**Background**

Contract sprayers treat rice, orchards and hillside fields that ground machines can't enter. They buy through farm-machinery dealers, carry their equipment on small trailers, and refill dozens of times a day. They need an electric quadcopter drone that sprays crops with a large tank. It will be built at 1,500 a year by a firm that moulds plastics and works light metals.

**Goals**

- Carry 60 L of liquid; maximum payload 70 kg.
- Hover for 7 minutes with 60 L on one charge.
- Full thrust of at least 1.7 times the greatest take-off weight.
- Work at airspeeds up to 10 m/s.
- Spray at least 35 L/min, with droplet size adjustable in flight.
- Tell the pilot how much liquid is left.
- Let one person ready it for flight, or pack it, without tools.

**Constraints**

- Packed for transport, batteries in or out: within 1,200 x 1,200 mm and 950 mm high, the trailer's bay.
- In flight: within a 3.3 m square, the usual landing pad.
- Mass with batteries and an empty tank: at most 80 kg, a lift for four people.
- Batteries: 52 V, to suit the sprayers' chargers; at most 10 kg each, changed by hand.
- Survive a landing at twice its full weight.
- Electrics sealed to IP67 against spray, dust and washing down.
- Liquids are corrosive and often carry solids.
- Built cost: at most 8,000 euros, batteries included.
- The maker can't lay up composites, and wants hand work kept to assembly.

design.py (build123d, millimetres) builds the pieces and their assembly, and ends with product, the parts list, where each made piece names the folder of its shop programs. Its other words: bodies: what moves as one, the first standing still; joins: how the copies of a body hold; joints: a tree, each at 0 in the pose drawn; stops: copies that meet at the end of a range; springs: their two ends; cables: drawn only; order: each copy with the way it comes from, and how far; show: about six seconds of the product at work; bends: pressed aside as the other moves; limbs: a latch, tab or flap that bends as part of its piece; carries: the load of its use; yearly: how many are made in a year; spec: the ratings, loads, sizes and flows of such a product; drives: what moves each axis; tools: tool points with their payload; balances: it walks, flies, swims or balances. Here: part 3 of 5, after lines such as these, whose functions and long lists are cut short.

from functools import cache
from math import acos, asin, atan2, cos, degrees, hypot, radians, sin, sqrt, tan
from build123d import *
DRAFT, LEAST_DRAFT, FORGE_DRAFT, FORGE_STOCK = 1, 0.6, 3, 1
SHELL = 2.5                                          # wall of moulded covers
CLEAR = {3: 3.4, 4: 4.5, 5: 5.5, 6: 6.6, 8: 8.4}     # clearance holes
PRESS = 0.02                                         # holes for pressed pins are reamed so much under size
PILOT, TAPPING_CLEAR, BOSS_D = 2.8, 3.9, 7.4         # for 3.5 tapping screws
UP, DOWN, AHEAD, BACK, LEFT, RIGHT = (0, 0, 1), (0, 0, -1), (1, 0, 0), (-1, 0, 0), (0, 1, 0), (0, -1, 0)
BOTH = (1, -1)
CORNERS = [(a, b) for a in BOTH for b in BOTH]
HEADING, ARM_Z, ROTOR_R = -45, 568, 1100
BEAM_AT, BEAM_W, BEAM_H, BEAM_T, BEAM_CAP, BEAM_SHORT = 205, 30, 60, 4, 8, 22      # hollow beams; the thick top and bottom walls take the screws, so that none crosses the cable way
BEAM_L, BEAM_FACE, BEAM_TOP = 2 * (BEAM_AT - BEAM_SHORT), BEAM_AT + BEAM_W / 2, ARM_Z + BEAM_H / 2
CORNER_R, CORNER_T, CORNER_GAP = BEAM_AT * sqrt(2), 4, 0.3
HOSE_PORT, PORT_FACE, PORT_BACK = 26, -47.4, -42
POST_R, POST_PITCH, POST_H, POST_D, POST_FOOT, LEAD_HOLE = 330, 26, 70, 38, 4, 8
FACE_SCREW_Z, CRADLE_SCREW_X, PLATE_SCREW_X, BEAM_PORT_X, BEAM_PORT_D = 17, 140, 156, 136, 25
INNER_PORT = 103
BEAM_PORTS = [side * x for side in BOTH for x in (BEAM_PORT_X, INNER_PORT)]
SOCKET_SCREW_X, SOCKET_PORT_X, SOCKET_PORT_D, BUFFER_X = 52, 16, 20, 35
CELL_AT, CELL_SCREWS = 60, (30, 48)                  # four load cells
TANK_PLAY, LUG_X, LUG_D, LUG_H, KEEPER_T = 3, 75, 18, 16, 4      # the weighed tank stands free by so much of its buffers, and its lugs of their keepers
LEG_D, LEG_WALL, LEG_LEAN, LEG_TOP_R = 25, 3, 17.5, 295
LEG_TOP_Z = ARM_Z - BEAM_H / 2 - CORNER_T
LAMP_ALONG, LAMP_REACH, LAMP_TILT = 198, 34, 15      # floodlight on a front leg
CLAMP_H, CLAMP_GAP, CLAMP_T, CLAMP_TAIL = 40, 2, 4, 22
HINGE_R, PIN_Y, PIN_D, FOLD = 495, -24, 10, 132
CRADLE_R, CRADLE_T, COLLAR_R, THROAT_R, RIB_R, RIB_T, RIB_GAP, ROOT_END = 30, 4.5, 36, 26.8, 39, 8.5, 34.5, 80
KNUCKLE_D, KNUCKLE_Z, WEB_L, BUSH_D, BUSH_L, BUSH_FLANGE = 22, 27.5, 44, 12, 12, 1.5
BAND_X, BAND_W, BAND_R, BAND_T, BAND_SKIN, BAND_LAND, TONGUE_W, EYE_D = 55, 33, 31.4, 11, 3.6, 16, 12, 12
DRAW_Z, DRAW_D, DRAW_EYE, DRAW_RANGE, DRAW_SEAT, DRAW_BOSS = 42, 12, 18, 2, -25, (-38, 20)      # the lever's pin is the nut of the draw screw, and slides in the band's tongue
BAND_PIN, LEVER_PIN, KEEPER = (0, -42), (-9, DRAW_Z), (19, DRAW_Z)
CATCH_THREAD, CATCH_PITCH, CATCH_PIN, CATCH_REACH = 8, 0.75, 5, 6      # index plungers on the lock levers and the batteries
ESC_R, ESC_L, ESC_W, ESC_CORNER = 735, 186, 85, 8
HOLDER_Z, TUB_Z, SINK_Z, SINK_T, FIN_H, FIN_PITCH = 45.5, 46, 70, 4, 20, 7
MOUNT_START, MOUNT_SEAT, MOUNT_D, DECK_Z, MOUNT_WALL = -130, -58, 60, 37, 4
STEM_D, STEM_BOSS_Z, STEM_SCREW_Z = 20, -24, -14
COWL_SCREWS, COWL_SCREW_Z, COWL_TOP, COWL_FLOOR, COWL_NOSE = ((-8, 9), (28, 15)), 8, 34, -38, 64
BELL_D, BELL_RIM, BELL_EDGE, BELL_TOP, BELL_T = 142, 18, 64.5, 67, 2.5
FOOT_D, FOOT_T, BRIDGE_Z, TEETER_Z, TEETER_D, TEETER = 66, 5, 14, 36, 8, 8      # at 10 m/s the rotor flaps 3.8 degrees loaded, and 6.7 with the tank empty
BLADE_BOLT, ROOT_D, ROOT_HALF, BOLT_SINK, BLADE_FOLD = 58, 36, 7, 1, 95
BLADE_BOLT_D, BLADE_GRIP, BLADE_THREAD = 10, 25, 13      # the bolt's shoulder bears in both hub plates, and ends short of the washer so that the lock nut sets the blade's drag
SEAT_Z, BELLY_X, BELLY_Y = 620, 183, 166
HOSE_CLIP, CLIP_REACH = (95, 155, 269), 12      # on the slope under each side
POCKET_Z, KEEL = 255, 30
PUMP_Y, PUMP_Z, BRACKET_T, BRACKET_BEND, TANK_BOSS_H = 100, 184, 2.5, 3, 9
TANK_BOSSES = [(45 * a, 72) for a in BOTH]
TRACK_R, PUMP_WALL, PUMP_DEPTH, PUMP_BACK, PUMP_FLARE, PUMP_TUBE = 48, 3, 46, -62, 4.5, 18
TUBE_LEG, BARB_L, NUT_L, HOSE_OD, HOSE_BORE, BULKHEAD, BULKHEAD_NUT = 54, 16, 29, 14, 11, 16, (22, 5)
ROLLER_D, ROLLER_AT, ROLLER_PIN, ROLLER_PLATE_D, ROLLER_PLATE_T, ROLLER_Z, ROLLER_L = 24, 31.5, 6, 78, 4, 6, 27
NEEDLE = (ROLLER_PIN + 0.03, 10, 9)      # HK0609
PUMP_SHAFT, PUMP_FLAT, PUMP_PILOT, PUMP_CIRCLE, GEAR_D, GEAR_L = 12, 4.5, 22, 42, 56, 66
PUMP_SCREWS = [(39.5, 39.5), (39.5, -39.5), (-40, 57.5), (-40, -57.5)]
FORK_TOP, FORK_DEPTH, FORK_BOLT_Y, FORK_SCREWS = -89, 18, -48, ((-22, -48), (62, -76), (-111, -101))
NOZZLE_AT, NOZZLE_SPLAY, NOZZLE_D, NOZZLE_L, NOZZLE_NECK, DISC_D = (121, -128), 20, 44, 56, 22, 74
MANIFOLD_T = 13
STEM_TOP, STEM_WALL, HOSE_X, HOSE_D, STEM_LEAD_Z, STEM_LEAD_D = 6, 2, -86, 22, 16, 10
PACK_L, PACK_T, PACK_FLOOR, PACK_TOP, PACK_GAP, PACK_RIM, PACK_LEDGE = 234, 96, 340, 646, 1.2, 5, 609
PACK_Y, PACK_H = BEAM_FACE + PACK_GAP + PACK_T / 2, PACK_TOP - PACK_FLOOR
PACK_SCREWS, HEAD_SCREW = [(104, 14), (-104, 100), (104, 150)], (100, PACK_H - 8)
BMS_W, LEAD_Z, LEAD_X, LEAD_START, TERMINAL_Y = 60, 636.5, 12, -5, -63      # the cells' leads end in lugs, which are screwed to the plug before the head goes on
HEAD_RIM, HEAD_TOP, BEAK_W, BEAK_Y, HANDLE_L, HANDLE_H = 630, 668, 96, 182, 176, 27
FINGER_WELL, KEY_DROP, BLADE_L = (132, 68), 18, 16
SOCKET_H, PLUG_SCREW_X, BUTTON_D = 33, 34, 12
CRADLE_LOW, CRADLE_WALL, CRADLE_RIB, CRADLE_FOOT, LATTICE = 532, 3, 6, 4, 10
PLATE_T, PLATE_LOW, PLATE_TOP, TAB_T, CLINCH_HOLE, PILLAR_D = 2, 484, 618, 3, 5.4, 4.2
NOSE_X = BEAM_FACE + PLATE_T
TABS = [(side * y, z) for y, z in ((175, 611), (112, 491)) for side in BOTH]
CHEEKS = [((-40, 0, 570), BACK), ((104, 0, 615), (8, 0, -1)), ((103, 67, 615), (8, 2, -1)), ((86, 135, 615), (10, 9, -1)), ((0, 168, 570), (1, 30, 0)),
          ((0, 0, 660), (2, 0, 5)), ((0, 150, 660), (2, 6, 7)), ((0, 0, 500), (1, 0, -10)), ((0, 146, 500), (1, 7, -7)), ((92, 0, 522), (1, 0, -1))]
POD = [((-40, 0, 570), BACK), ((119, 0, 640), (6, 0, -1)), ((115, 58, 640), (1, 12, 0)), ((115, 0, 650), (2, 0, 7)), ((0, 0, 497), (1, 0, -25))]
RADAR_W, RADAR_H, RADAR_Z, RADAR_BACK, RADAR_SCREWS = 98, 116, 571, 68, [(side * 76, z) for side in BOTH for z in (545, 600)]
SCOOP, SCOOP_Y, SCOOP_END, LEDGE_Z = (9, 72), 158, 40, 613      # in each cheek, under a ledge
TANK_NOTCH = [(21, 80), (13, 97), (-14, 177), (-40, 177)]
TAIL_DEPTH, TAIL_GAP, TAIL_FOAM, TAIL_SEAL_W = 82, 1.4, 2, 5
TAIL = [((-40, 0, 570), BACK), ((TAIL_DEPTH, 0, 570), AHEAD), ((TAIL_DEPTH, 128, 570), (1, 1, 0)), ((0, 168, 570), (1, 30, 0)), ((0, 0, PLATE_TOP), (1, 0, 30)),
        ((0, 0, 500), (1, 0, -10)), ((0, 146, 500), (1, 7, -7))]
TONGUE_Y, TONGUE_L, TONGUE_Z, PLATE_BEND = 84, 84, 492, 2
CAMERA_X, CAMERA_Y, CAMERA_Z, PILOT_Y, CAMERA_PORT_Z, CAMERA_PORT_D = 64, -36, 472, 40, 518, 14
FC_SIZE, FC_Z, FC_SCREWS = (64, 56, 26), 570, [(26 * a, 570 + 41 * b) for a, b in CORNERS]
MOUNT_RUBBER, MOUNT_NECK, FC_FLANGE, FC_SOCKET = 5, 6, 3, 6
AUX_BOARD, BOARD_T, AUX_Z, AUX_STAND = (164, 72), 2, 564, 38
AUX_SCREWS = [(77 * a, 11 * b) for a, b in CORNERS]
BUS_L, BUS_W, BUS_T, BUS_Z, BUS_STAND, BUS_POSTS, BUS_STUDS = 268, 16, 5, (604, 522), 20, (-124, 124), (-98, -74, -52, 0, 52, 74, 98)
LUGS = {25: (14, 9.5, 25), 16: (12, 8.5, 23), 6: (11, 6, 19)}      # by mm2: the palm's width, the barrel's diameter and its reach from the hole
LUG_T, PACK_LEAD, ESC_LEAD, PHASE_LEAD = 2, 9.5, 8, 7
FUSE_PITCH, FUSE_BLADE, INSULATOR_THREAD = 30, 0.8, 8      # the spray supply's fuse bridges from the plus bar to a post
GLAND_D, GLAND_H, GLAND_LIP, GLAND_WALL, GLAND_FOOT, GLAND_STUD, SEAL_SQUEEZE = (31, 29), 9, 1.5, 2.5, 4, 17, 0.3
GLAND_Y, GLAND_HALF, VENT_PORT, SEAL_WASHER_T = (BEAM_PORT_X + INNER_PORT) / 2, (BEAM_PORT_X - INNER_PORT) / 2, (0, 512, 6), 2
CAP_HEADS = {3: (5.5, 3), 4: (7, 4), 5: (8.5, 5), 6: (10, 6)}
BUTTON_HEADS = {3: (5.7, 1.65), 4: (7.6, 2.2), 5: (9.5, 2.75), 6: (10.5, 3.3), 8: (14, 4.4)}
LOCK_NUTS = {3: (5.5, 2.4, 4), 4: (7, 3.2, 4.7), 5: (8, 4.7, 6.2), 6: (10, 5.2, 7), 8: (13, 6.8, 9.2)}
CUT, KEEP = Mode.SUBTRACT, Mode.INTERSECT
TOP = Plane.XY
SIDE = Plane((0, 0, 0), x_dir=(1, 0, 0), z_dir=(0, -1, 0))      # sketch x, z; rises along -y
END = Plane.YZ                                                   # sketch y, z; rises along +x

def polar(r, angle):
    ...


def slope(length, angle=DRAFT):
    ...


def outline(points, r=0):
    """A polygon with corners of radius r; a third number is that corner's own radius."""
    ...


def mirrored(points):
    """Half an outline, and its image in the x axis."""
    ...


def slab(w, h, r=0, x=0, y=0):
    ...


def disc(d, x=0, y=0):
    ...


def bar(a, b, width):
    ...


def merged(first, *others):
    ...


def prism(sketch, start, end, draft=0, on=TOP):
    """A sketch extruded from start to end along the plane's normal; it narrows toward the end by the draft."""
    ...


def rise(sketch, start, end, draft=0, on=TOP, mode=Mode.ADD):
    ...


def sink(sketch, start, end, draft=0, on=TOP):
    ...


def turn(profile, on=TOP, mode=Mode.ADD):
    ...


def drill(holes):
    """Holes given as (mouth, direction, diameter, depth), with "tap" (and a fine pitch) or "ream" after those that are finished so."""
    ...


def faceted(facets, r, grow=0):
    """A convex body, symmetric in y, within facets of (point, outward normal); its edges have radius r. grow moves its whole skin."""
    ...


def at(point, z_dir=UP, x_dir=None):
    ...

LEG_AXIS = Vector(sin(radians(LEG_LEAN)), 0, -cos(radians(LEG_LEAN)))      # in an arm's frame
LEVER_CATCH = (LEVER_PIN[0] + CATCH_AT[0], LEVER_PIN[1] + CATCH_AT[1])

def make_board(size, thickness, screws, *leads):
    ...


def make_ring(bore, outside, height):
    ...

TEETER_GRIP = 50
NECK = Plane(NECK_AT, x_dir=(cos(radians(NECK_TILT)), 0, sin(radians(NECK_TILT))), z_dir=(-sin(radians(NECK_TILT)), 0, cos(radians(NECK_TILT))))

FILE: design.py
def make_tank_lug():
    with BuildPart() as lug:
        turn([(0, 0), (LUG_D / 2 + 3, 0), (LUG_D / 2 + 3, 2), (LUG_D / 2, 2), (LUG_D / 2, LUG_H, 2), (0, LUG_H)])
    return lug.part


def keeper_plan():
    """y = 0 is the middle of the side beam."""
    inner, end = BELLY_Y + TANK_PLAY + 2 - BEAM_AT, LUG_X + LUG_D
    half = [(end, BEAM_W / 2 - 2, 5), (end, inner, 5), (LUG_X - LUG_D, inner, 5), (LUG_X - 2 * LUG_D, -BEAM_W / 2, 8)]
    return outline([*half, *[(-x, y, r) for x, y, r in reversed(half)]]).cut(*(disc(CLEAR[5], end * LUG_X) for end in BOTH)).face()


def make_tank_keeper():
    """Screwed under a side beam, over the tank's lugs: the tank can't hop or fall out, and is still weighed freely."""
    with BuildPart() as keeper:
        rise(keeper_plan(), 0, KEEPER_T)
    return keeper.part


def make_load_cell():
    """The tank stands on the load plate at x = 0; the far end is screwed to the beam."""
    height = SEAT_Z - BEAM_TOP
    with BuildPart() as cell:
        rise(outline([(-12, 3), (22, 3), (22, 0), (56, 0), (56, 12), (22, 12), (22, height - 3), (-12, height - 3)]), -11, 11, on=SIDE)
        sink(slab(18, 8, 3.9, 10, 11), -11, 11, on=SIDE)
        rise(disc(16, -2), height - 3, height - 2)
        rise(slab(60, 28, 3, -6), height - 2, height)
        drill([((x, 0, 12), DOWN, CLEAR[4], 12) for x in CELL_SCREWS])
    return cell.part


def make_tank_buffer():
    height = BEAM_AT - BEAM_W / 2 - BELLY_Y - TANK_PLAY
    with BuildPart() as buffer:
        turn([(0, -5), (2, -5), (2, 0), (11, 0), (9, height, 3), (0, height)])
    return buffer.part


# ---------------------------------------------------------------- pump
PUMP_MOTOR_SCREWS = [polar(PUMP_CIRCLE / 2, 45 + 90 * k) for k in range(4)]
BRACKET_TOP = POCKET_Z - TANK_BOSS_H - PUMP_Z
BRACKET_HALF, BRACKET_FOOT, BRACKET_FLANGE = 56, -32, 40


def make_pump_bracket():
    """The plate lies under z = 0; its flange is screwed up to the tank."""
    r, t = BRACKET_BEND, BRACKET_T
    with BuildPart() as bracket:
        rise(outline([(BRACKET_FOOT, 0), (BRACKET_TOP, 0, r + t), (BRACKET_TOP, -BRACKET_FLANGE), (BRACKET_TOP - t, -BRACKET_FLANGE), (BRACKET_TOP - t, -t, r), (BRACKET_FOOT, -t)]), -BRACKET_HALF, BRACKET_HALF, on=END)
        drill([((0, 0, 0), DOWN, PUMP_PILOT, t), *[((x, y, 0), DOWN, CLEAR[4], t) for x, y in PUMP_MOTOR_SCREWS],
               *[((x, BRACKET_TOP, y - PUMP_Y), RIGHT, CLEAR[5] + 0.5, t) for x, y in TANK_BOSSES]])
    return bracket.part


def pump_plan(r):
    back, corner = PUMP_BACK - (r - TRACK_R), r - TRACK_R + 1.5
    return merged(disc(2 * r) & slab(r, 2 * r + 2, x=r / 2), outline([(0, r), (back, r + PUMP_FLARE, corner), (back, -r - PUMP_FLARE, corner), (0, -r)]))


TUBE_R, TUBE_Z = TRACK_R - PUMP_TUBE / 2, ROLLER_Z + ROLLER_PLATE_T + ROLLER_L / 2
TUBE_BEND, TUBE_WRAP = TUBE_R - 0.1, 90
PUMP_PORTS = [((PUMP_BACK - PUMP_WALL - 1, side * TUBE_BEND, TUBE_Z), AHEAD, BULKHEAD + 0.5, PUMP_WALL + 1.5) for side in BOTH]
BULKHEAD_IN, BULKHEAD_OUT = -PUMP_BACK - TUBE_LEG - 0.15, PUMP_WALL - PUMP_BACK - TUBE_LEG + 0.05      # the wall's faces, from the tube's end


def make_pump_housing(raw=False):
    """The rollers squeeze the tube against its round wall; both ends of the tube are anchored in its back."""
    with BuildPart() as housing:
        rise(pump_plan(TRACK_R + PUMP_WALL + 0.2), PUMP_DEPTH, 0, LEAST_DRAFT)
        for x, y in PUMP_SCREWS:
            rise(merged(disc(BOSS_D + 0.6, x, y), bar((x, y), (x * 0.9, y * 0.9), 3)), PUMP_DEPTH, PUMP_DEPTH - 16, LEAST_DRAFT)
        sink(pump_plan(TRACK_R + 0.2), PUMP_DEPTH, PUMP_WALL, LEAST_DRAFT)
        for x, y in PUMP_SCREWS:
            sink(disc(PILOT + 0.1, x, y), PUMP_DEPTH, PUMP_DEPTH - 14, LEAST_DRAFT)
        drill([((0, 0, 0), UP, PUMP_PILOT, PUMP_WALL), *[((x, y, 0), UP, CLEAR[4], PUMP_WALL) for x, y in PUMP_MOTOR_SCREWS]])
        if not raw:
            drill(PUMP_PORTS)
    return housing.part


def make_pump_cover():
    with BuildPart() as cover:
        rise(outline(mirrored([(52, 46, 12), (10, 53, 20), (-32, 63, 8), (PUMP_BACK - 4, 63, 8)])), 0, BRACKET_T)
        drill([((x, y, 0), UP, TAPPING_CLEAR, BRACKET_T) for x, y in PUMP_SCREWS])
    return cover.part


ROLLERS = [polar(ROLLER_AT, 180 + 120 * k) for k in range(3)]
ROLLER_PLATE_HOLES = [((x, y, ROLLER_PLATE_T), DOWN, ROLLER_PIN - PRESS, ROLLER_PLATE_T, "ream") for x, y in ROLLERS]


def flatted(d, flat):
    return (disc(d) & slab(2 * d, 2 * d, x=flat - d)).face()


def make_roller_plate(raw=False):
    with BuildPart() as plate:
        rise(disc(ROLLER_PLATE_D), 0, ROLLER_PLATE_T)
        sink(flatted(PUMP_SHAFT + 0.2, PUMP_FLAT + 0.1), 0, ROLLER_PLATE_T)
        if not raw:
            drill(ROLLER_PLATE_HOLES)
    return plate.part


ROLLER = (NEEDLE[1] - 0.03, ROLLER_D, ROLLER_L - 0.6)      # the needle cups are pressed in, and shut in by the plates


def make_pump_roller():
    return make_ring(*ROLLER)


def make_pump_tube():
    """The rollers close it by a tenth of its two walls, and pass 26 mL a turn."""
    with BuildPart() as tube:
        with BuildLine(TOP.offset(TUBE_Z)) as path:
            arc = CenterArc((0, 0), TUBE_BEND, -TUBE_WRAP, 2 * TUBE_WRAP)
            for end in (0, 1):
                Line(arc @ end, arc @ end + arc % end * (2 * end - 1) * TUBE_LEG)
        with BuildSketch(Plane(path.wire() @ 0, z_dir=path.wire() % 0)):
            Circle(PUMP_TUBE / 2)
            Circle(PUMP_TUBE / 2 - 2.5, mode=CUT)
        sweep(path=path.wire())
    return tube.part


def make_hose_connector():
    """The barb lies in the pump's tube, under z = 0; a hexagon and a lock nut clamp the housing's wall, and the outer nut grips the hose."""
    r, neck = PUMP_TUBE / 2 - 2.5, BULKHEAD / 2
    with BuildPart() as connector:
        turn([(0, -BARB_L), (r - 0.2, -BARB_L), (r + 0.6, 5 - BARB_L), (r + 0.1, 5 - BARB_L), (r + 0.1, 0), (neck, 0), (neck, BULKHEAD_OUT + 6), (9, BULKHEAD_OUT + 6), (9, NUT_L, 1), (0, NUT_L)])
        rise(hexagon(20), BULKHEAD_OUT, BULKHEAD_OUT + 4)
        sink(disc(HOSE_BORE), -BARB_L, NUT_L)
    return connector.part


def make_plain_nut(flats, height, d):
    with BuildPart() as nut:
        rise(hexagon(flats), 0, height)
        sink(disc(d), 0, height)
    return nut.part


def make_pump_motor():
    with BuildPart() as motor:
        turn([(PUMP_SHAFT / 2 + 0.1, 3), (10.9, 3), (10.9, 0), (GEAR_D / 2, 0), (GEAR_D / 2, -26), (GEAR_D / 2 - 2, -26), (GEAR_D / 2 - 2, -GEAR_L + 2, 3), (0, -GEAR_L + 2), (0, -12), (PUMP_SHAFT / 2 + 0.1, -12)])
        drill([((x, y, 0), DOWN, 4, 9) for x, y in PUMP_MOTOR_SCREWS])
    return motor.part


PUMP_SHAFT_END = ROLLER_Z + 2 * ROLLER_PLATE_T + ROLLER_L


def make_pump_shaft():
    with BuildPart() as shaft:
        rise(disc(PUMP_SHAFT), -BRACKET_T - 11.9, ROLLER_Z)
        rise(flatted(PUMP_SHAFT, PUMP_FLAT), ROLLER_Z, PUMP_SHAFT_END)
        drill([((0, 0, PUMP_SHAFT_END), DOWN, 5, 12)])
    return shaft.part


# ---------------------------------------------------------------- nozzle fork and atomisers
def nozzle_plane(side):
    """On the fork's end face; z points down and out along the atomiser."""
    return Plane((side * NOZZLE_AT[0], NOZZLE_AT[1], 0), x_dir=UP, z_dir=(side * sin(radians(NOZZLE_SPLAY)), -cos(radians(NOZZLE_SPLAY)), 0))


def fork_outline():
    dx, dy = polar(21, NOZZLE_SPLAY)
    x, y = NOZZLE_AT
    half = [(18, 0, 2), (18, -31, 12), (x + dx - 7, y + dy + 20, 8), (x + dx, y + dy, 3.5), (x - dx, y - dy, 3.5), (x - dx - 4, y - dy + 11, 2), (14, -86, 10)]
    return outline([*half, *[(-a, b, r) for a, b, r in reversed(half)]])


def fork_seats():
    return [prism(disc(STEM_D), -1, -FORK_BOLT_Y + 10, on=SIDE), *[prism(disc(NOZZLE_NECK), -6, 1, on=nozzle_plane(side)) for side in BOTH]]


def make_fork_shell():
    """Two of these, one turned round, clamp the stem and the necks of two atomisers."""
    skin = fork_outline()
    with BuildPart() as shell:
        rise(skin, 0, FORK_DEPTH, DRAFT)
        chamfer(shell.edges().group_by(Axis.Z)[-1], 1)
        sink(Face(skin.outer_wire().offset_2d(-SHELL, Kind.INTERSECTION)), 0, FORK_DEPTH - SHELL, DRAFT)
        rise(slab(30, 2.2, y=FORK_BOLT_Y + 8), FORK_DEPTH - SHELL, 0, LEAST_DRAFT)
        rise(disc(10, 0, FORK_BOLT_Y), FORK_DEPTH - SHELL, 5, DRAFT)
        for x, y in FORK_SCREWS:
            rise(disc(12, x, y), FORK_DEPTH - SHELL, 0, DRAFT)
            sink(disc(7.6, x, y), FORK_DEPTH, 3, DRAFT)
            sink(disc(TAPPING_CLEAR, x, y), 0, 3)
            rise(disc(BOSS_D + 0.4, -x, y), FORK_DEPTH - SHELL, 0, LEAST_DRAFT)
            sink(disc(4.4, -x, y), FORK_DEPTH, 14, DRAFT)
            sink(disc(PILOT + 0.1, -x, y), 0, 14, LEAST_DRAFT)
        sink(disc(CLEAR[4] + 0.3, 0, FORK_BOLT_Y), 0, FORK_DEPTH, LEAST_DRAFT)
        add(fork_seats(), mode=CUT)
    return shell.part


STEM_END = FORK_TOP + FORK_BOLT_Y - 9
STEM_HOLES = [((0, STEM_D / 2, z), RIGHT, CLEAR[4], STEM_D) for z in (STEM_SCREW_Z, FORK_TOP + FORK_BOLT_Y)]


def make_nozzle_stem():
    with BuildPart() as stem:
        with Locations((0, 0, STEM_END)):
            add(make_ring(STEM_D - 2 * STEM_WALL, STEM_D, STEM_TOP - STEM_END))
        drill(STEM_HOLES)
    return stem.part


def make_stem_boot():
    top, low = COWL_FLOOR - 0.3, FORK_TOP
    with BuildPart() as boot:
        turn([(STEM_D / 2 - 0.2, top), (21, top), (21, top - 7), (18, top - 9), (18, top - 18), (20, top - 20), (20, top - 26), (17, top - 28), (17, low + 9), (19, low + 7), (19, low),
              (14, low), (13, top - 6), (STEM_D / 2 - 0.2, top - 6)])
    return boot.part


def make_nozzle_manifold():
    """Splits the hose to two anti-drip valves; it lies on the fork's face."""
    with BuildPart() as manifold:
        rise(outline([(-9, 9), (9, 9), (9, -10), (22, -24), (22, -44), (-22, -44), (-22, -24), (-9, -10)], 4), 0, MANIFOLD_T)
        for side in BOTH:
            turn([(0, 22), (9, 22, 2), (10.5, 60), (6, 62), (6, 68), (0, 68)], Plane((side * 12, 0, 11), z_dir=RIGHT))
        rise(disc(12, 0, -16), MANIFOLD_T, 22)
        drill([((0, 0, MANIFOLD_T), DOWN, CLEAR[4], MANIFOLD_T)])
    return manifold.part


def make_atomiser_motor():
    """A rectangular collar on its neck is keyed between the fork's shells."""
    with BuildPart() as motor:
        rise(slab(2 * (FORK_DEPTH - SHELL) - 0.2, 27, 2), -6, -SHELL - 0.35)
        turn([(0, -6), (NOZZLE_NECK / 2, -6), (NOZZLE_NECK / 2, 0), (NOZZLE_D / 2 + 2, 0, 2), (NOZZLE_D / 2 + 2, 12), (NOZZLE_D / 2, 14), (NOZZLE_D / 2, 28),
              (NOZZLE_D / 2 - 1, 29), (NOZZLE_D / 2 - 1, NOZZLE_L, 3), (5.1, NOZZLE_L), (5.1, NOZZLE_L - 15), (0, NOZZLE_L - 15)])
        turn([(0, 24), (5, 24), (6.5, 32), (6.5, NOZZLE_L), (0, NOZZLE_L)], Plane((NOZZLE_D / 2 - 1, 0, 0)))
    return motor.part


DISC_Z = NOZZLE_L + 4


def make_atomiser_shaft():
    with BuildPart() as shaft:
        rise(disc(10), NOZZLE_L - 14.9, DISC_Z)
        rise(flatted(8, 3), DISC_Z, DISC_Z + 2.8)
        drill([((0, 0, DISC_Z + 2.8), DOWN, 4, 12)])
    return shaft.part


def make_atomiser_disc():
    """Liquid falls on the dish, runs out between its vanes and leaves the rim as drops; z points away from the motor."""
    with BuildPart() as dish:
        turn([(0, 0), (10, 0), (DISC_D / 2, 5), (DISC_D / 2 - 0.1, 7), (10, 3), (0, 3)])
        with PolarLocations(0, 18):
            add(prism(outline([(14, 2.5), (14.2, -2), (DISC_D / 2 - 8, -2), (DISC_D / 2 - 1, 5.6)]), -1, 1, on=SIDE) & prism(slab(2 * DISC_D, 1.6), 6, -3, DRAFT))
        sink(flatted(8.1, 3.05), 0, 3)
    return dish.part


# ---------------------------------------------------------------- battery
def make_battery_shell():
    """Half the case: x along the pack, y up from its floor, z from the split to the face."""
    half = PACK_T / 2
    plan = lambda grow, r: slab(PACK_L + 2 * grow, PACK_H + 2 * min(grow, 0), r, 0, PACK_H / 2)
    with BuildPart() as shell:
        rise(plan(0, 7), 0, half - 1, DRAFT)
        chamfer(shell.edges().group_by(Axis.Z)[-1], 1.2)
        for reach, height in ((PACK_RIM, 4), (1.2, 24)):      # the seam's rib leads the pack in, and ends in a ledge for the catch
            x, top = PACK_L / 2 + reach, PACK_LEDGE - PACK_FLOOR
            rise(outline([(PACK_L / 2 - 2, 8), (x, 28), (x, top), (-x, top), (-x, 28), (2 - PACK_L / 2, 8)]), 0, height, DRAFT)
        for side in BOTH:
            rise(slab(16, PACK_H - 26, 3, side * (PACK_L / 2 - 11), PACK_H / 2 - 9), half - 2, half, 10)
        sink(plan(-SHELL, 4.5), 0, half - 1 - SHELL, DRAFT)
        sink(slab(2 * LEAD_X + 24, 10.6, 5, 0, LEAD_Z - PACK_FLOOR), half, half - 4, 3)
        triangle = [(-66, 40), (66, 40), (0, 140)]
        rise(outline(triangle, 5), half - 2, half - 0.2, 10)
        sink(outline([(x * 0.86, 75 + (y - 75) * 0.86) for x, y in triangle], 3), half, half - 1, 10)
        for x, y in PACK_SCREWS:
            rise(disc(12.4, x, y), half - 3, 0, LEAST_DRAFT)
            sink(disc(8.2, x, y), half, 3, LEAST_DRAFT)
            sink(disc(TAPPING_CLEAR, x, y), 0, 3)
            rise(disc(BOSS_D + 1.2, -x, y), half - 3, 0, LEAST_DRAFT)
            sink(disc(4.4, -x, y), half, 14, LEAST_DRAFT)
            sink(disc(PILOT + 0.1, -x, y), 0, 14, LEAST_DRAFT)
        for side in BOTH:
            rise(disc(BOSS_D, side * HEAD_SCREW[0], HEAD_SCREW[1] - 2), half - 3, half - 14, DRAFT)
            sink(disc(PILOT + 0.1, side * HEAD_SCREW[0], HEAD_SCREW[1] - 2), half, half - 12, LEAST_DRAFT)
    return shell.part


def make_cell_stack():
    """Fourteen pouch cells, potted with their management board and lead exits."""
    with BuildPart() as cells:
        rise(slab(194, PACK_T - 2 - 2 * SHELL), SHELL + 0.8, PACK_H - 34)
        rise(slab(170, BMS_W, 3), PACK_H - 34, PACK_H - 4)
        sink(slab(2 * LEAD_X + 24, BMS_W, 0, 0, LEAD_START - BMS_W / 2), PACK_H - 18, PACK_H)
    return cells.part


HEAD_HALF = PACK_T / 2 + 1.7
HEAD_SCREW_Z = PACK_FLOOR + HEAD_SCREW[1] - 2 - HEAD_RIM
HEAD_HOLES = [((a * HEAD_SCREW[0], b * HEAD_HALF, HEAD_SCREW_Z), (0, -b, 0), TAPPING_CLEAR, 3.4) for a, b in CORNERS]
PLUG_Y = BEAM_AT - 4 - PACK_Y
HEAD_WELL, FINGER_FLOOR, BEAK_TOP, END_LEDGE = HEAD_TOP - HEAD_RIM - 12, PACK_TOP - HEAD_RIM + SHELL + 0.5, HEAD_TOP - HEAD_RIM - 6, 27


def make_battery_head(raw=False):
    """z = 0 is the rim that stands on the cradle; the beak reaches in over the socket. Its two tongues guard the blades, and stop a reversed pack on the cradle's rim."""
    height, end = HEAD_TOP - HEAD_RIM, PACK_L / 2 + PACK_RIM + 4
    facets = [((0, 0, -20), DOWN), ((0, 0, height), UP), ((end, 0, 0), (50, 0, 1)), ((-end, 0, 0), (-50, 0, 1)), ((0, HEAD_HALF, 0), (0, 60, 1)),
              ((end - 14, 0, height), (1, 0, 1)), ((14 - end, 0, height), (-1, 0, 1)), ((0, HEAD_HALF - 13, height), (0, 1, 1))]
    reach = PACK_Y - BEAK_Y
    beak = lambda t: slab(BEAK_W - 2 * t, reach - 2 * t, 8 - t, 0, -reach / 2)
    with BuildPart() as head:
        add(faceted(facets, 5))
        rise(beak(0), 0, BEAK_TOP, 2)
        add(faceted(facets, 5, -SHELL), mode=CUT)
        sink(beak(SHELL), 0, BEAK_TOP - SHELL, 2)
        split(bisect_by=TOP, keep=Keep.TOP)
        rise(slab(HANDLE_L + 14, 48, 9), height - 1, HEAD_WELL - SHELL, 8)
        rise(slab(*(v + 2 * SHELL - 0.4 for v in FINGER_WELL), 12), height - 1.5, FINGER_FLOOR - SHELL, 8)
        sink(slab(HANDLE_L + 9, 43, 7), height, HEAD_WELL, 8)
        sink(slab(*FINGER_WELL, 10), height, FINGER_FLOOR, 8)
        for y in (HEAD_HALF - 8.5, HEAD_HALF - 4.5):
            z = height - 13 + HEAD_HALF - y
            rise(outline([(y - 1.6, z + 1), (y + 0.8, z + 0.8), (y + 1, z - 1.6)]), 22 - end, end - 22, on=END)
        for side in BOTH:
            add(prism(slab(14, 55, 2, side * (end - 5.5)), height, END_LEDGE - SHELL, 3) & faceted(facets, 5, -1))
            sink(slab(14, 50, 3, side * (end - 3)), height, END_LEDGE, 3)
            for y in (12, -12):
                sink(disc(3, side * (end - 6.8), y), END_LEDGE, END_LEDGE - 1, 3)
            rise(slab(SHELL, 28, 1, side * (BEAK_W - SHELL) / 2, -HEAD_HALF - 14.5), 0, -KEY_DROP, LEAST_DRAFT)
            rise(disc(BOSS_D, side * PLUG_SCREW_X, PLUG_Y), height - 7, 12, LEAST_DRAFT)
            sink(disc(PILOT + 0.1, side * PLUG_SCREW_X, PLUG_Y), 12, BEAK_TOP - SHELL, LEAST_DRAFT)
            sink(disc(CLEAR[5], side * (HANDLE_L / 2 - 10)), HEAD_WELL - SHELL, HEAD_WELL)
        sink(disc(BUTTON_D, 0, PLUG_Y), BEAK_TOP - SHELL, BEAK_TOP)
        if not raw:
            drill(HEAD_HOLES)
    return head.part


def make_battery_handle():
    with BuildPart() as handle:
        end = HANDLE_L / 2
        rise(outline([(end, 0), (end, HANDLE_H - 8, 4), (end - 26, HANDLE_H, 20), (26 - end, HANDLE_H, 20), (-end, HANDLE_H - 8, 4), (-end, 0), (20 - end, 0), (26 - end, HANDLE_H - 6, 6),
                      (end - 26, HANDLE_H - 6, 6), (end - 20, 0)]), -12, 12, on=SIDE)
        with Locations((0, 0, HANDLE_H - 3)):
            rise(slab(26, 8, 3.5), -45, 45, on=END)
        for k in range(6):
            sink(disc(4.5, 10 * k - 25), HANDLE_H + 1, HANDLE_H + 0.4)
        drill([((side * (end - 10), 0, 0), UP, 5, 11) for side in BOTH])
    return handle.part


def make_battery_button():
    r = BUTTON_D / 2
    with BuildPart() as button:
        turn([(0, -12), (r - 0.5, -12), (r - 0.5, -6), (r + 0.5, -SHELL), (r - 0.05, -SHELL), (r - 0.05, 0), (r + 2, 0), (r + 1.5, 1.5), (r - 1, 1.5), (r - 1, 2), (0, 2)])
    return button.part


TERMINAL_Z = LEAD_Z + PACK_LEAD / 2 - LUG_T - BEAM_TOP - SOCKET_H
PLUG_TERMINALS = [(side * LEAD_X, TERMINAL_Y - PLUG_Y, TERMINAL_Z) for side in BOTH]


def make_battery_plug():
    """z = 0 is the socket's top, which it clears: the cradle alone carries the pack."""
    top = HEAD_RIM + 12 - BEAM_TOP - SOCKET_H
    with BuildPart() as plug:
        rise(slab(84, 24, 4), 1, top)
        with GridLocations(8, 0, 7, 1):
            rise(slab(2, 14), 1, 3 - BLADE_L)
            rise(slab(2, 14), 3 - BLADE_L, -BLADE_L, 13)
        drill([hole for side in BOTH for hole in (((side * PLUG_SCREW_X, 0, 0), UP, TAPPING_CLEAR, top), ((side * PLUG_SCREW_X, 0, 0), UP, 7.5, top - 4))])
        for x, y, z in PLUG_TERMINALS:
            sink(slab(16, 24, 4, x, y + 4), z, top)
            drill([((x, y, z), DOWN, 6, 6.5)])
    return plug.part


def make_battery_socket():
    """Its flared slots catch the blades 2.5 mm off centre, and its sprung contacts float with the pack."""
    with BuildPart() as socket:
        rise(slab(2 * SOCKET_SCREW_X + 16, 28, 6), 0, 6)
        rise(slab(86, 28, 4, 0, -3), 0, SOCKET_H)
        with Locations((0, -4)):
            with GridLocations(8, 0, 7, 1):
                sink(slab(4.6, 16.8), SOCKET_H, SOCKET_H - BLADE_L - 1)
                sink(slab(7, 19.2), SOCKET_H, SOCKET_H - 2.5, 30)
        sink(slab(2 * SOCKET_PORT_X + 26, 25, 12), 0, 3)
        drill([((side * SOCKET_SCREW_X, 0, 0), UP, CLEAR[4], 6) for side in BOTH])
    return socket.part


CRADLE_HALF, CRADLE_OUT = PACK_L / 2 + PACK_RIM + 0.8, PACK_T + 2 * PACK_GAP
CRADLE_H, CRADLE_BOSS = HEAD_RIM - CRADLE_LOW, 9
PACK_CATCH = (CRADLE_HALF + 0.5 + CRADLE_BOSS, CRADLE_OUT / 2, PACK_LEDGE + CATCH_PIN / 2 + 0.3 - CRADLE_LOW)
CRADLE_HOLES = [(PACK_CATCH, BACK, CATCH_THREAD, CRADLE_BOSS + 0.2, "tap", CATCH_PITCH)]


def cradle_plan(grow):
    """y = 0 is the beam's face; the ends open toward it for draft."""
    half = CRADLE_HALF + grow
    return outline([(half + slope(CRADLE_OUT + 10, LEAST_DRAFT), -10), (half, CRADLE_OUT + grow, 3 + grow), (-half, CRADLE_OUT + grow, 3 + grow), (-half - slope(CRADLE_OUT + 10, LEAST_DRAFT), -10)])


def cradle_flare():
    return prism(outline([(CRADLE_OUT - 0.5, CRADLE_H - 4), (CRADLE_OUT + 2.7, CRADLE_H + 0.2), (CRADLE_OUT - 0.5, CRADLE_H + 0.2)]), 3 - CRADLE_HALF, CRADLE_HALF - 3, on=END)


def make_battery_cradle(raw=False):
    """A lattice band on the side beam, with a flared mouth and a boss for the pack's catch; z = 0 is its lower edge."""
    ribs = (1.5, CRADLE_H / 2, CRADLE_H - 1.5)
    rows = [(a + b) / 2 for a, b in zip(ribs, ribs[1:])]
    pitch = 2 * (CRADLE_HALF - 4) / LATTICE
    face, flank = CRADLE_OUT + CRADLE_WALL, CRADLE_HALF + CRADLE_WALL
    with BuildPart() as cradle:
        rise(cradle_plan(CRADLE_WALL), 0, CRADLE_H)
        for z in ribs:
            rim = lambda grow, dz: cradle_plan(CRADLE_WALL + grow).outer_wire().moved(Pos(0, 0, z + dz))
            add(Solid.make_loft([rim(0, -1.5), rim(CRADLE_RIB, -1.2), rim(CRADLE_RIB, 1.2), rim(0, 1.5)], ruled=True))
        upright = slab(2.4, CRADLE_H - 2, 0, 0, CRADLE_H / 2)
        with GridLocations(pitch, 0, LATTICE + 1, 1):
            rise(upright, 1 - face, -face - CRADLE_RIB + 1.5, 2, SIDE)
        for side in BOTH:
            with Locations((0, 46), (0, 70), (0, 94)):
                rise(upright, side * (flank - 1), side * (flank + CRADLE_RIB - 1.2), 2, END)
            foot = outline([(side * (flank - 1), 0), (side * (CRADLE_SCREW_X + 10), 0), (side * (CRADLE_SCREW_X + 10), CRADLE_FOOT - 0.5), (side * (flank - 1), CRADLE_FOOT - 0.2)])
            add(prism(foot, 0, CRADLE_H) & prism(slab(20, BEAM_H, 0, 0, ARM_Z - CRADLE_LOW), side * (flank - 2), side * (flank + 40), DRAFT, END))
            drill([((side * CRADLE_SCREW_X, 0, ARM_Z - CRADLE_LOW + b * FACE_SCREW_Z), LEFT, CLEAR[4] + 0.5, CRADLE_FOOT) for b in BOTH])
        with Locations([((k - (LATTICE - 1) / 2) * pitch, 0, z) for k in range(LATTICE) for z in rows]):
            sink(slab(8.4, 26, 3.5), -face - 0.1, -CRADLE_OUT + 0.1, 2, SIDE)
        rise(disc(2 * CATCH_THREAD - 0.4, *PACK_CATCH[1:]), flank - 1, PACK_CATCH[0], DRAFT, END)
        sink(disc(CATCH_THREAD - 1, *PACK_CATCH[1:]), PACK_CATCH[0], CRADLE_HALF, DRAFT, END)
        sink(cradle_plan(0), -1, CRADLE_H + 1)
        add(cradle_flare(), mode=CUT)
        split(bisect_by=Plane.XZ, keep=Keep.BOTTOM)
        if not raw:
            drill(CRADLE_HOLES)
    return cradle.part


# ---------------------------------------------------------------- nose and tail
def housing_tabs():
    for y, z in TABS:
        inward = (y - 12 * y / abs(y), z) if z > ARM_Z else (y, z + 13)
        rise(merged(disc(13, y, z), bar((y, z), inward, 13)), 0, TAB_T, 2, END)
    drill([((0, y, z), AHEAD, CLEAR[4], TAB_T) for y, z in TABS])

def nose_windows():
    return [prism(slab(RADAR_W + 2.4, RADAR_H + 2.4, 7, 0, RADAR_Z), 125, 90, DRAFT, END), *[prism(slab(*SCOOP, 3, side * SCOOP_Y, RADAR_Z), 80, SCOOP_END, DRAFT, END) for side in BOTH]]


def nose_notch():
    return prism(outline(mirrored(TANK_NOTCH)), SEAT_Z - 2, 720)


def make_nose():
    with BuildPart() as nose:
        add([faceted(CHEEKS, 8), faceted(POD, 7)])
        housing_tabs()
        for side in BOTH:
            add(prism(slab(20, 5, 0, side * (SCOOP_Y + 10), LEDGE_Z), 0, 52, DRAFT, END) & faceted(CHEEKS, 8, 1.2))
        add([faceted(CHEEKS, 8, -SHELL), faceted(POD, 7, -SHELL)], mode=CUT)
        split(bisect_by=END, keep=Keep.TOP)
        for side in BOTH:
            add(prism(slab(SCOOP[0] + 2 * SHELL + 10, SCOOP[1] + 2 * SHELL, 5, side * (SCOOP_Y + 5), RADAR_Z), 80, SCOOP_END - SHELL, DRAFT, END) & faceted(CHEEKS, 8, -1))
        for y, z in RADAR_SCREWS:
            add(prism(disc(BOSS_D + 0.7, y, z), 110, RADAR_BACK, LEAST_DRAFT, END) & faceted(CHEEKS, 8, -1))
            add(prism(disc(PILOT + 0.2, y, z), RADAR_BACK, 110, LEAST_DRAFT, END) & faceted(CHEEKS, 8, -SHELL), mode=CUT)
        add([nose_notch(), *nose_windows()], mode=CUT)
    return nose.part


def make_tail():
    """Its rim squeezes the gasket by 30%, as far as the pads under its tabs allow."""
    with BuildPart() as tail:
        add(faceted(TAIL, 8))
        housing_tabs()
        add(faceted(TAIL, 8, -SHELL), mode=CUT)
        split(bisect_by=END, keep=Keep.TOP)
        for y, z in TABS:
            rise(disc(9, y, z), 0, -TAIL_GAP, 5, END)
            sink(disc(CLEAR[4], y, z), 0, -TAIL_GAP, on=END)
    return tail.part


def tail_gasket_outline():
    """z = 0 of the housing's rim is the arms' height."""
    rim = lambda t, r: outline([(side * y, z - ARM_Z) for side, order in ((1, 1), (-1, -1)) for y, z in ((146 - t * 0.4, 500 + t), (168 - t, 522 + t * 0.4), (168 - t, PLATE_TOP - t))[::order]], r)
    return rim(0, 7), rim(TAIL_SEAL_W, 3)


def make_tail_gasket():
    outer, inner = tail_gasket_outline()
    with BuildPart() as gasket:
        rise(outer, 0, TAIL_FOAM)
        sink(inner, 0, TAIL_FOAM)
    return gasket.part


def gland_cone(squeeze=0):
    wide, narrow = (d / 2 + squeeze for d in GLAND_D)
    return [(0, 0), (wide, 0), (narrow, GLAND_H + 3 * squeeze), (0, GLAND_H + 3 * squeeze)]


def make_port_seal(leads):
    """Split, so that it closes round leads that have their lugs and plugs on. Its frame presses it a tenth shorter, on the plate and on the leads; its spigot lines the port."""
    r = BEAM_PORT_D / 2
    with BuildPart() as seal:
        turn(gland_cone(SEAL_SQUEEZE))
        turn([(0, 0), (r + 0.2, 0), (r + 0.2, -PLATE_T), (r - 0.05, -PLATE_T - 1), (0, -PLATE_T - 1)])
        drill([((x, y, -PLATE_T - 1), UP, d - SEAL_SQUEEZE, GLAND_H + PLATE_T + 2) for x, y, d in leads])
    return seal.part


def make_gland_frame():
    """Two tapered cups for the port seals of one side; lugs and plugs pass through them. z = 0 is the plate."""
    with BuildPart() as frame:
        rise(outline(mirrored([(GLAND_HALF, 10), (5, GLAND_STUD + 6, 4), (-5, GLAND_STUD + 6, 4), (-GLAND_HALF, 10)])), 0, GLAND_FOOT, 2)
        with Locations([(side * GLAND_HALF, 0) for side in BOTH]):
            rise(disc(GLAND_D[0] + 2 * GLAND_WALL), 0, GLAND_H + GLAND_LIP, 4)
            turn(gland_cone(), mode=CUT)
            sink(disc(BEAM_PORT_D + 1), GLAND_H + GLAND_LIP, GLAND_H, 2)
        for side in BOTH:
            sink(disc(CLEAR[4] + 0.3, 0, side * GLAND_STUD), 0, GLAND_FOOT, 2)
    return frame.part


def make_drain_vent():
    with BuildPart() as vent:
        turn([(0, -PLATE_T - 2), (3.4, -PLATE_T - 2), (3.4, -PLATE_T), (3, -PLATE_T), (3, 0), (6, 0), (6, 3, 1), (0, 3)])
    return vent.part


def make_main_fuse():
    """About its first hole; the second lies along +x."""
    with BuildPart() as fuse:
        rise(slab(FUSE_PITCH + 12, 12, 3, FUSE_PITCH / 2), 0, FUSE_BLADE)
        rise(slab(13, 12, 0, FUSE_PITCH / 2), -3.5, 4.5)
        drill([((x, 0, 0), UP, 6.4, FUSE_BLADE) for x in (0, FUSE_PITCH)])
    return fuse.part


def make_cable_lug(size):
    """Crimped on its lead and sleeved; the barrel points along +x."""
    palm, barrel, reach = LUGS[size]
    with BuildPart() as lug:
        rise(merged(disc(palm), outline(mirrored([(0, palm / 2), (6, palm / 2), (11, barrel / 2 - 1)]))), 0, LUG_T)
        rise(disc(barrel, 0, barrel / 2), 8, reach, on=END)
        sink(disc(barrel - 2.6, 0, barrel / 2), 10, reach, on=END)
        sink(disc(6.4), 0, LUG_T)
    return lug.part


PLATE_OUTLINE = [(131, PLATE_LOW, 4), (168, 521, 4), (168, 603), (183, 603, 3), (183, PLATE_TOP, 3)]
PLATE_PORTS = [*[(a * PLATE_SCREW_X, ARM_Z + b * FACE_SCREW_Z, CLEAR[4]) for a, b in CORNERS], *[(y, ARM_Z, BEAM_PORT_D) for y in BEAM_PORTS],
               *[(y, z, CLINCH_HOLE) for y, z in TABS]]
TONGUE_RELIEF = [(TONGUE_Y, TONGUE_Z + 7), (TONGUE_Y + 4, TONGUE_Z + 7), (TONGUE_Y + 4, PLATE_LOW)]
CAMERA_SCREWS = [(CAMERA_X + 12 * a, y) for a in BOTH for y in (CAMERA_Y, PILOT_Y)]
NOSE_PORTS = [*PLATE_PORTS, *[(y, z, CLEAR[3]) for y, z in FC_SCREWS], (0, CAMERA_PORT_Z, CAMERA_PORT_D)]
GLAND_STUDS, FUSE_POST = [(a * GLAND_Y, ARM_Z + b * GLAND_STUD) for a, b in CORNERS], (0, BUS_Z[0] - FUSE_PITCH)
TAIL_PORTS = [*PLATE_PORTS, *[(y, z, CLEAR[5]) for y in BUS_POSTS for z in BUS_Z], *[(y, AUX_Z + z, PILLAR_D) for y, z in AUX_SCREWS], *[(y, z, 4) for y, z in GLAND_STUDS], (*FUSE_POST, 6), VENT_PORT]


def plate_outline(low):
    return outline([*low, *PLATE_OUTLINE, *[(-p[0], *p[1:]) for p in reversed([*low, *PLATE_OUTLINE])]])


def make_nose_plate():
    """Carries the flight controller; a tongue bent forward under the nose carries the cameras."""
    r, t = PLATE_BEND, PLATE_T
    root = TONGUE_Z + t + r
    with BuildPart() as plate:
        rise(plate_outline([(TONGUE_Y, root), *TONGUE_RELIEF]), 0, -t, on=END)
        rise(outline([(0, root + 1), (0, TONGUE_Z + t, r), (TONGUE_L, TONGUE_Z + t), (TONGUE_L, TONGUE_Z), (-t, TONGUE_Z, r + t), (-t, root + 1)]), -TONGUE_Y, TONGUE_Y, on=SIDE)
        drill([((0, y, z), BACK, d, t) for y, z, d in NOSE_PORTS] + [((x, y, TONGUE_Z), UP, CLEAR[3], t) for x, y in CAMERA_SCREWS])
    return plate.part


def make_tail_plate():
    with BuildPart() as plate:
        rise(plate_outline([]), 0, -PLATE_T, on=END)
        drill([((0, y, z), BACK, d, PLATE_T) for y, z, d in TAIL_PORTS])
    return plate.part


BUS_HOLES = [((x, 0, BUS_T), DOWN, 6, BUS_T, "tap") for x in BUS_STUDS]


def make_bus_bar():
    with BuildPart() as bus:
        with BuildSketch():
            RectangleRounded(BUS_L, BUS_W, 3)
            with Locations([(x, 0) for x in BUS_POSTS]):
                Circle(CLEAR[5] / 2, mode=CUT)
        extrude(amount=BUS_T)
        drill(BUS_HOLES)
    return bus.part


def make_insulator(d, height):
    with BuildPart() as post:
        with BuildSketch():
            RegularPolygon(8, 6)
        extrude(amount=height)
        drill([((0, 0, 0), UP, d, INSULATOR_THREAD + 0.5), ((0, 0, height), DOWN, d, INSULATOR_THREAD + 0.5)])
    return post.part


def make_aux_board():
    return make_board(AUX_BOARD, BOARD_T, AUX_SCREWS)


def make_radar():
    with BuildPart() as radar:
        rise(slab(RADAR_W, RADAR_H, 6, 0, RADAR_Z), RADAR_BACK - 3, 125, on=END)
        split(bisect_by=Plane(POD[1][0], z_dir=POD[1][1]).offset(1), keep=Keep.BOTTOM)
        rise(slab(166, 70, 6, 0, RADAR_Z + 1), RADAR_BACK - 3, RADAR_BACK, on=END)
        drill([((RADAR_BACK, y, z), BACK, TAPPING_CLEAR, 3) for y, z in RADAR_SCREWS])
    return radar.part


FC_FOOT = MOUNT_RUBBER + FC_FLANGE
FC_SIDE_SOCKETS = [(FC_FOOT + x, FC_Z + z) for x, z in ((7, 14), (7, 0), (7, -14), (19, 7), (19, -7))]
FC_LOW_SOCKETS = [(FC_FOOT + 17, y) for y in (14, -14, 0)]


def make_flight_controller():
    """One sealed socket for each of its thirteen leads: five in each side and three below."""
    w, h, t = FC_SIZE
    with BuildPart() as unit:
        rise(slab(w, h + 38, 5, 0, FC_Z), MOUNT_RUBBER, FC_FOOT, on=END)
        rise(slab(w, h, 5, 0, FC_Z), FC_FOOT, FC_FOOT + t, on=END)
        for x, z in FC_SIDE_SOCKETS:
            rise(disc(8, x, z), -w / 2 - FC_SOCKET, w / 2 + FC_SOCKET, on=SIDE)
        for x, y in FC_LOW_SOCKETS:
            rise(disc(8, x, y), FC_Z, FC_Z - h / 2 - FC_SOCKET)
        drill([((MOUNT_RUBBER, y, z), AHEAD, MOUNT_NECK, FC_FLANGE) for y, z in FC_SCREWS])
    return unit.part


ISOLATOR_SLEEVE = (3.2, 4.2, 2 * MOUNT_RUBBER + FC_FLANGE)


def make_isolator():
    """One on each face of the flange, its neck in the hole; the screw tightens on the sleeve, and squeezes them by a tenth."""
    r = ISOLATOR_SLEEVE[1] / 2
    with BuildPart() as isolator:
        turn([(r, 0.1 - FC_FLANGE / 2), (MOUNT_NECK / 2, 0.1 - FC_FLANGE / 2), (MOUNT_NECK / 2, 0), (4.5, 0), (4.5, MOUNT_RUBBER + 0.5), (r, MOUNT_RUBBER + 0.5)])
    return isolator.part


def make_gimbal_yoke():
    """About the tilt axis, which runs along y."""
    drop = TONGUE_Z - CAMERA_Z
    with BuildPart() as yoke:
        rise(slab(34, 66, 4, 0, -6), drop - 3, drop)
        rise(merged(disc(28), slab(24, drop - 1, 0, 0, (drop - 1) / 2)), 19, 39, on=SIDE)
        rise(merged(disc(14), slab(14, drop - 1, 0, 0, (drop - 1) / 2)), -19, -24, on=SIDE)
        sink(disc(6.1), -24, 30, on=SIDE)
        drill([((12 * a, 0, drop), DOWN, 3, 3) for a in BOTH])
    return yoke.part


def make_gimbal_camera():
    with BuildPart() as camera:
        rise(disc(28), -18.8, 18.8, on=SIDE)
        rise(disc(6), -24, 29, on=SIDE)
        rise(disc(18), 0, 20, on=END)
        sink(disc(13), 20, 18, on=END)
    return camera.part


def make_pilot_camera():
    with BuildPart() as camera:
        rise(slab(40, 44, 5), 0, -26)
        rise(disc(16, 0, -13), 20, 28, on=END)
        sink(disc(11, 0, -13), 28, 26, on=END)
        drill([((12 * a, 0, 0), DOWN, 3, 7) for a in BOTH])
    return camera.part


def make_floodlight():
    """About its lug's bolt: x along the beam of light, y up."""
    with BuildPart() as lamp:
        rise(slab(112, 52, 8), 26, 46, on=END)
        sink(slab(102, 42, 5), 46, 44.5, on=END)
        for k in range(13):
            rise(slab(2.5, 46, 0, 8 * k - 48), 26, 14, on=END)
        rise(merged(disc(18), slab(28, 18, 0, 14)), -CLAMP_GAP, CLAMP_GAP)
        drill([((0, 0, -CLAMP_GAP), UP, CLEAR[4], 2 * CLAMP_GAP)])
    return lamp.part


def make_floodlight_lens():
    with BuildPart() as lens:
        rise(slab(101.6, 41.6, 4.8), 44.5, 46, on=END)
        for k in range(6):
            for side in BOTH:
                rise(disc(14.5, 16.4 * k - 41, side * 9.5), 46, 47.5, 45, END)
    return lens.part


def make_rtk_antenna():
    with BuildPart() as antenna:
        turn([(0, -12), (4, -12), (4, 0), (13, 0), (13, 43, 2), (0, 43)])
    return antenna.part


def make_whip_antenna():
    with BuildPart() as whip:
        turn([(0, 8), (3, 8), (3, 0), (5, 0), (4, -20), (4, -60), (2.2, -90), (0, -90)])
    return whip.part


# ---------------------------------------------------------------- standard parts
def hexagon(across_flats):
    return outline([polar(across_flats / sqrt(3), 60 * k) for k in range(6)])


@cache
def cap_screw(d, length):
    head, height = CAP_HEADS[d]
    with BuildPart() as screw:
        turn([(0, -length), (d / 2 - 0.4, -length), (d / 2, 0.4 - length), (d / 2, 0), (head / 2, 0), (head / 2, height * 0.9), (head * 0.45, height), (0, height)])
        sink(hexagon(d * 0.8), height, height * 0.45)
    return screw.part


@cache
def button_screw(d, length):
    head, height = BUTTON_HEADS[d]
    with BuildPart() as screw:
        turn([(0, -length), (d / 2 - 0.4, -length), (d / 2, 0.4 - length), (d / 2, 0), (head / 2, 0), (head / 2, height * 0.15), (head * 0.42, height * 0.55), (head * 0.22, height), (0, height)])
        sink(hexagon(d * 0.62), height, height * 0.35)
    return screw.part


@cache
def tapping_screw(length):
    with BuildPart() as screw:
        turn([(0, -length), (0.35, -length), (1.75, 2.8 - length), (1.75, 0), (3.3, 0), (3.3, 1.7), (2.25, 2.9), (0, 2.9)])
    return screw.part


@cache
def lock_nut(d):
    flats, body, height = LOCK_NUTS[d]
    with BuildPart() as nut:
        rise(hexagon(flats), 0, body)
        rise(disc(flats - 0.6), body, height)
        sink(disc(d), 0, height)
    return nut.part


def make_set_screw(d, length):
    with BuildPart() as screw:
        turn([(0, 0), (d / 2 - 0.4, 0), (d / 2, -0.4), (d / 2, 0.75 - length), (d / 2 - 0.75, -length), (0, -length)])
        sink(hexagon(d / 2), 0, -3)
    return screw.part


def make_clinch_stud(d, length):
    with BuildPart() as stud:
        turn([(0, 0), (d / 2, 0), (d / 2, length - 0.1 * d), (0.4 * d, length), (0, length)])
    return stud.part


def make_clinch_nut():
    with BuildPart() as nut:
        turn([(2, -0.9), (CLINCH_HOLE / 2, -0.9), (CLINCH_HOLE / 2, 0), (3.95, 0), (3.95, 2), (2, 2)])
    return nut.part


@cache
def dowel(d, length):
    with BuildPart() as pin:
        Cylinder(d / 2, length, align=(Align.CENTER, Align.CENTER, Align.MIN))
        chamfer(pin.edges().filter_by(GeomType.CIRCLE), 0.5)
    return pin.part


def make_teeter_bolt():
    with BuildPart() as bolt:
        turn([(0, 5.5), (6, 5.5), (6.5, 5), (6.5, 0), (TEETER_D / 2, 0), (TEETER_D / 2, 0.3 - TEETER_GRIP), (TEETER_D / 2 - 0.3, -TEETER_GRIP), (3, -TEETER_GRIP),
              (3, -TEETER_GRIP - 10.5), (2.5, -TEETER_GRIP - 11), (0, -TEETER_GRIP - 11)])
        sink(hexagon(4), 5.5, 2.2)
    return bolt.part


def make_blade_bolt():
    r, tip = BLADE_BOLT_D / 2, -BLADE_GRIP - BLADE_THREAD
    with BuildPart() as bolt:
        turn([(0, 4), (7.5, 4), (8, 3.5), (8, 0), (r, 0), (r, 0.3 - BLADE_GRIP), (r - 0.3, -BLADE_GRIP), (4, -BLADE_GRIP), (4, tip + 0.6), (3.4, tip), (0, tip)])
        sink(hexagon(5), 4, 1)
    return bolt.part


def bearing_ring(size, outer=False):
    """The outer ring carries the seals, which stand back from its faces."""
    bore, outside, width = size
    ring = (outside - bore) * 0.16
    with BuildPart() as bearing:
        add(make_ring(bore + 2 * ring + 0.1, outside, width) if outer else make_ring(bore, bore + 2 * ring, width))
        for face, floor in ((0, 0.3), (width, width - 0.3)) * outer:
            sink(disc(outside - 2 * ring), face, floor)
    return bearing.part


def make_hinge_bush():
    with BuildPart() as bush:
        turn([(PIN_D / 2, BUSH_FLANGE), (9, BUSH_FLANGE), (9, 0), (BUSH_D / 2 + 0.015, 0), (BUSH_D / 2 + 0.015, BUSH_FLANGE - BUSH_L), (PIN_D / 2, BUSH_FLANGE - BUSH_L)])
    return bush.part


def make_buffer(d, height):
    with BuildPart() as buffer:
        Cylinder(d / 2, height, align=(Align.CENTER, Align.CENTER, Align.MIN))
    return buffer.part


def make_grommet(hole, length):
    """Pushed into a cable's hole up to its flange."""
    with BuildPart() as grommet:
        turn([(hole / 2 - 0.8, 1.2), (hole / 2 + 2, 1.2), (hole / 2 + 2, 0), (hole / 2 + 0.05, 0), (hole / 2 + 0.05, -length), (hole / 2 - 0.8, -length)])
    return grommet.part


def make_port_grommet():
    """Its groove lies on the corner's wall, between the two shells."""
    r, wall = HOSE_PORT / 2, PORT_BACK - PORT_FACE
    with BuildPart() as grommet:
        turn([(r - 1.5, -1.5), (r + 2.5, -1.5), (r + 2.5, 0), (r, 0), (r, wall), (r + 2.5, wall), (r + 2.5, wall + 1.5), (r - 1.5, wall + 1.5)])
    return grommet.part


# ---------------------------------------------------------------- where things stand
ARM_NAMES, FRONT, REAR = ["front left", "rear left", "rear right", "front right"], (0, 3), (1, 2)
AIR = Rot(0, 0, HEADING)                                             # x forward, y left
SIDES = [AIR * Rot(0, 0, a) for a in (0, 180)]                       # left, right
SIDE_BEAMS = [s * Pos(0, BEAM_AT, ARM_Z) for s in SIDES]
END_BEAMS = [s * Rot(0, 0, -90) * Pos(0, BEAM_AT, ARM_Z) for s in SIDES]
NOSE, TAIL_AT = PLATES = [s * Pos(NOSE_X, 0, 0) for s in SIDES]
ARMS = [Rot(0, 0, 90 * k) * Pos(0, 0, ARM_Z) for k in range(4)]
KNOTS = [a * Pos(CORNER_R, 0, 0) for a in ARMS]
POSTS = [ARMS[k] * Pos(POST_R, 0, BEAM_H / 2 + CORNER_T) for k in FRONT]
LEGS = [a * Pos(LEG_TOP_R, 0, LEG_TOP_Z - ARM_Z) * Rot(0, -LEG_LEAN, 0) for a in ARMS]
CLAMPS = [Pos((LEGS[k] * Pos(0, 0, -LAMP_ALONG)).position) * AIR * at((0, 0, 0), Vector(AHEAD).cross(leg), Vector(AHEAD) - leg * leg.X)
          for k, side in zip(FRONT, BOTH) for leg in [-LEG_AXIS.rotate(Axis.Z, 45 * side)]]
LAMPS = [c * Pos(LAMP_REACH, 0, 0) * Rot(0, 0, -LAMP_TILT) for c in CLAMPS]
HINGES = [a * Pos(HINGE_R, 0, 0) for a in ARMS]
BANDS = [h * Pos(BAND_X, 0, 0) * Location(END) for h in HINGES]
LEVERS = [b * Pos(*LEVER_PIN) for b in BANDS]
DRAWS = [b * at((DRAW_SEAT, DRAW_Z, 0), BACK) for b in BANDS]
LEVER_CATCHES = [h * at((ROOT_END, *LEVER_CATCH), AHEAD, UP) for h in HINGES]
ESCS = [a * Pos(ESC_R, 0, 0) * Rot(-90, 0, 0) for a in ARMS]
SINKS = [e * Pos(0, 0, SINK_Z) for e in ESCS]
MOUNTS = [a * Pos(ROTOR_R, 0, 0) for a in ARMS]
MOTORS = [m * Pos(0, 0, DECK_Z) for m in MOUNTS]
PEDESTALS = [m * Pos(0, 0, BELL_TOP) * Rot(0, 0, 90) for m in MOTORS]
HUBS = [p * Pos(0, 0, TEETER_Z) for p in PEDESTALS]
BLADES = [h * Rot(0, 0, a) * Pos(BLADE_BOLT, 0, 0) for h in HUBS for a in (0, 180)]
STEMS = [MOUNTS[k] for k in REAR]
FORKS = [s * at((0, 0, FORK_TOP), LEFT, BACK) for s in STEMS]
NOZZLES = [f * Location(nozzle_plane(side)) for f in FORKS for side in BOTH]
FILLER = AIR * Location(NECK)
HOSE_CLIPS = [s * at((end * HOSE_CLIP[0], *HOSE_CLIP[1:]), (0, 1, -1), AHEAD) for s in SIDES for end in BOTH]
BRACKETS = [s * at((0, PUMP_Y, PUMP_Z), LEFT, BACK) for s in SIDES]
PUMPS = [BRACKETS[0] * Rot(0, 0, 180), BRACKETS[1]]                  # both with their ports aft
ROLLER_AXES = [p * Pos(x, y, ROLLER_Z + ROLLER_PLATE_T + 0.3) for p in PUMPS for x, y in ROLLERS]
TUBE_ENDS = [p * Rot(0, 0, end * TUBE_WRAP) * at((TUBE_BEND, end * TUBE_LEG, TUBE_Z), (0, end, 0), UP) for p in PUMPS for end in BOTH]
CELLS = [beam * Rot(0, 0, a) * Pos(CELL_AT, 0, BEAM_H / 2) for beam in END_BEAMS for a in (0, 180)]
PACKS = [s * Pos(0, PACK_Y, PACK_FLOOR) for s in SIDES]
CRADLES = [s * Pos(0, BEAM_FACE, CRADLE_LOW) for s in SIDES]
PACK_CATCHES = [c * at(PACK_CATCH, AHEAD, UP) for c in CRADLES]
CASES = [p * at((0, 0, 0), way, x) for p in PACKS for way, x in ((LEFT, BACK), (RIGHT, AHEAD))]
HEADS = [s * Pos(0, PACK_Y, HEAD_RIM) for s in SIDES]
PLUGS = [s * Pos(0, PACK_Y + PLUG_Y, BEAM_TOP + SOCKET_H) for s in SIDES]
GIMBAL = NOSE * Pos(CAMERA_X, CAMERA_Y, CAMERA_Z)
BUSES = [TAIL_AT * at((BUS_STAND, 0, z), AHEAD, LEFT) for z in BUS_Z]
LUG_SIZES = (25, 16, 16, 6, 16, 16, 25)
LUG_AIMS = [(side * port, ARM_Z) for side, port in ((-1, BEAM_PORT_X), (-1, BEAM_PORT_X), (-1, INNER_PORT), (0, 0), (1, INNER_PORT), (1, BEAM_PORT_X), (1, BEAM_PORT_X))]
TERMINALS = [[bus * Pos(y, 0, BUS_T) * Rot(0, 0, degrees(atan2(aim[1] - z, aim[0] - y)) if y else 180 * (z < ARM_Z)) for y, aim in zip(BUS_STUDS, LUG_AIMS)] for bus, z in zip(BUSES, BUS_Z)]
FUSE = BUSES[0] * Pos(0, 0, BUS_T) * Rot(0, 0, -90)
TERMINALS[0][3] = FUSE * Pos(FUSE_PITCH, 0, FUSE_BLADE) * Rot(0, 0, 120)
GLANDS = [TAIL_AT * at((0, side * GLAND_Y, ARM_Z), AHEAD, LEFT) for side in BOTH]
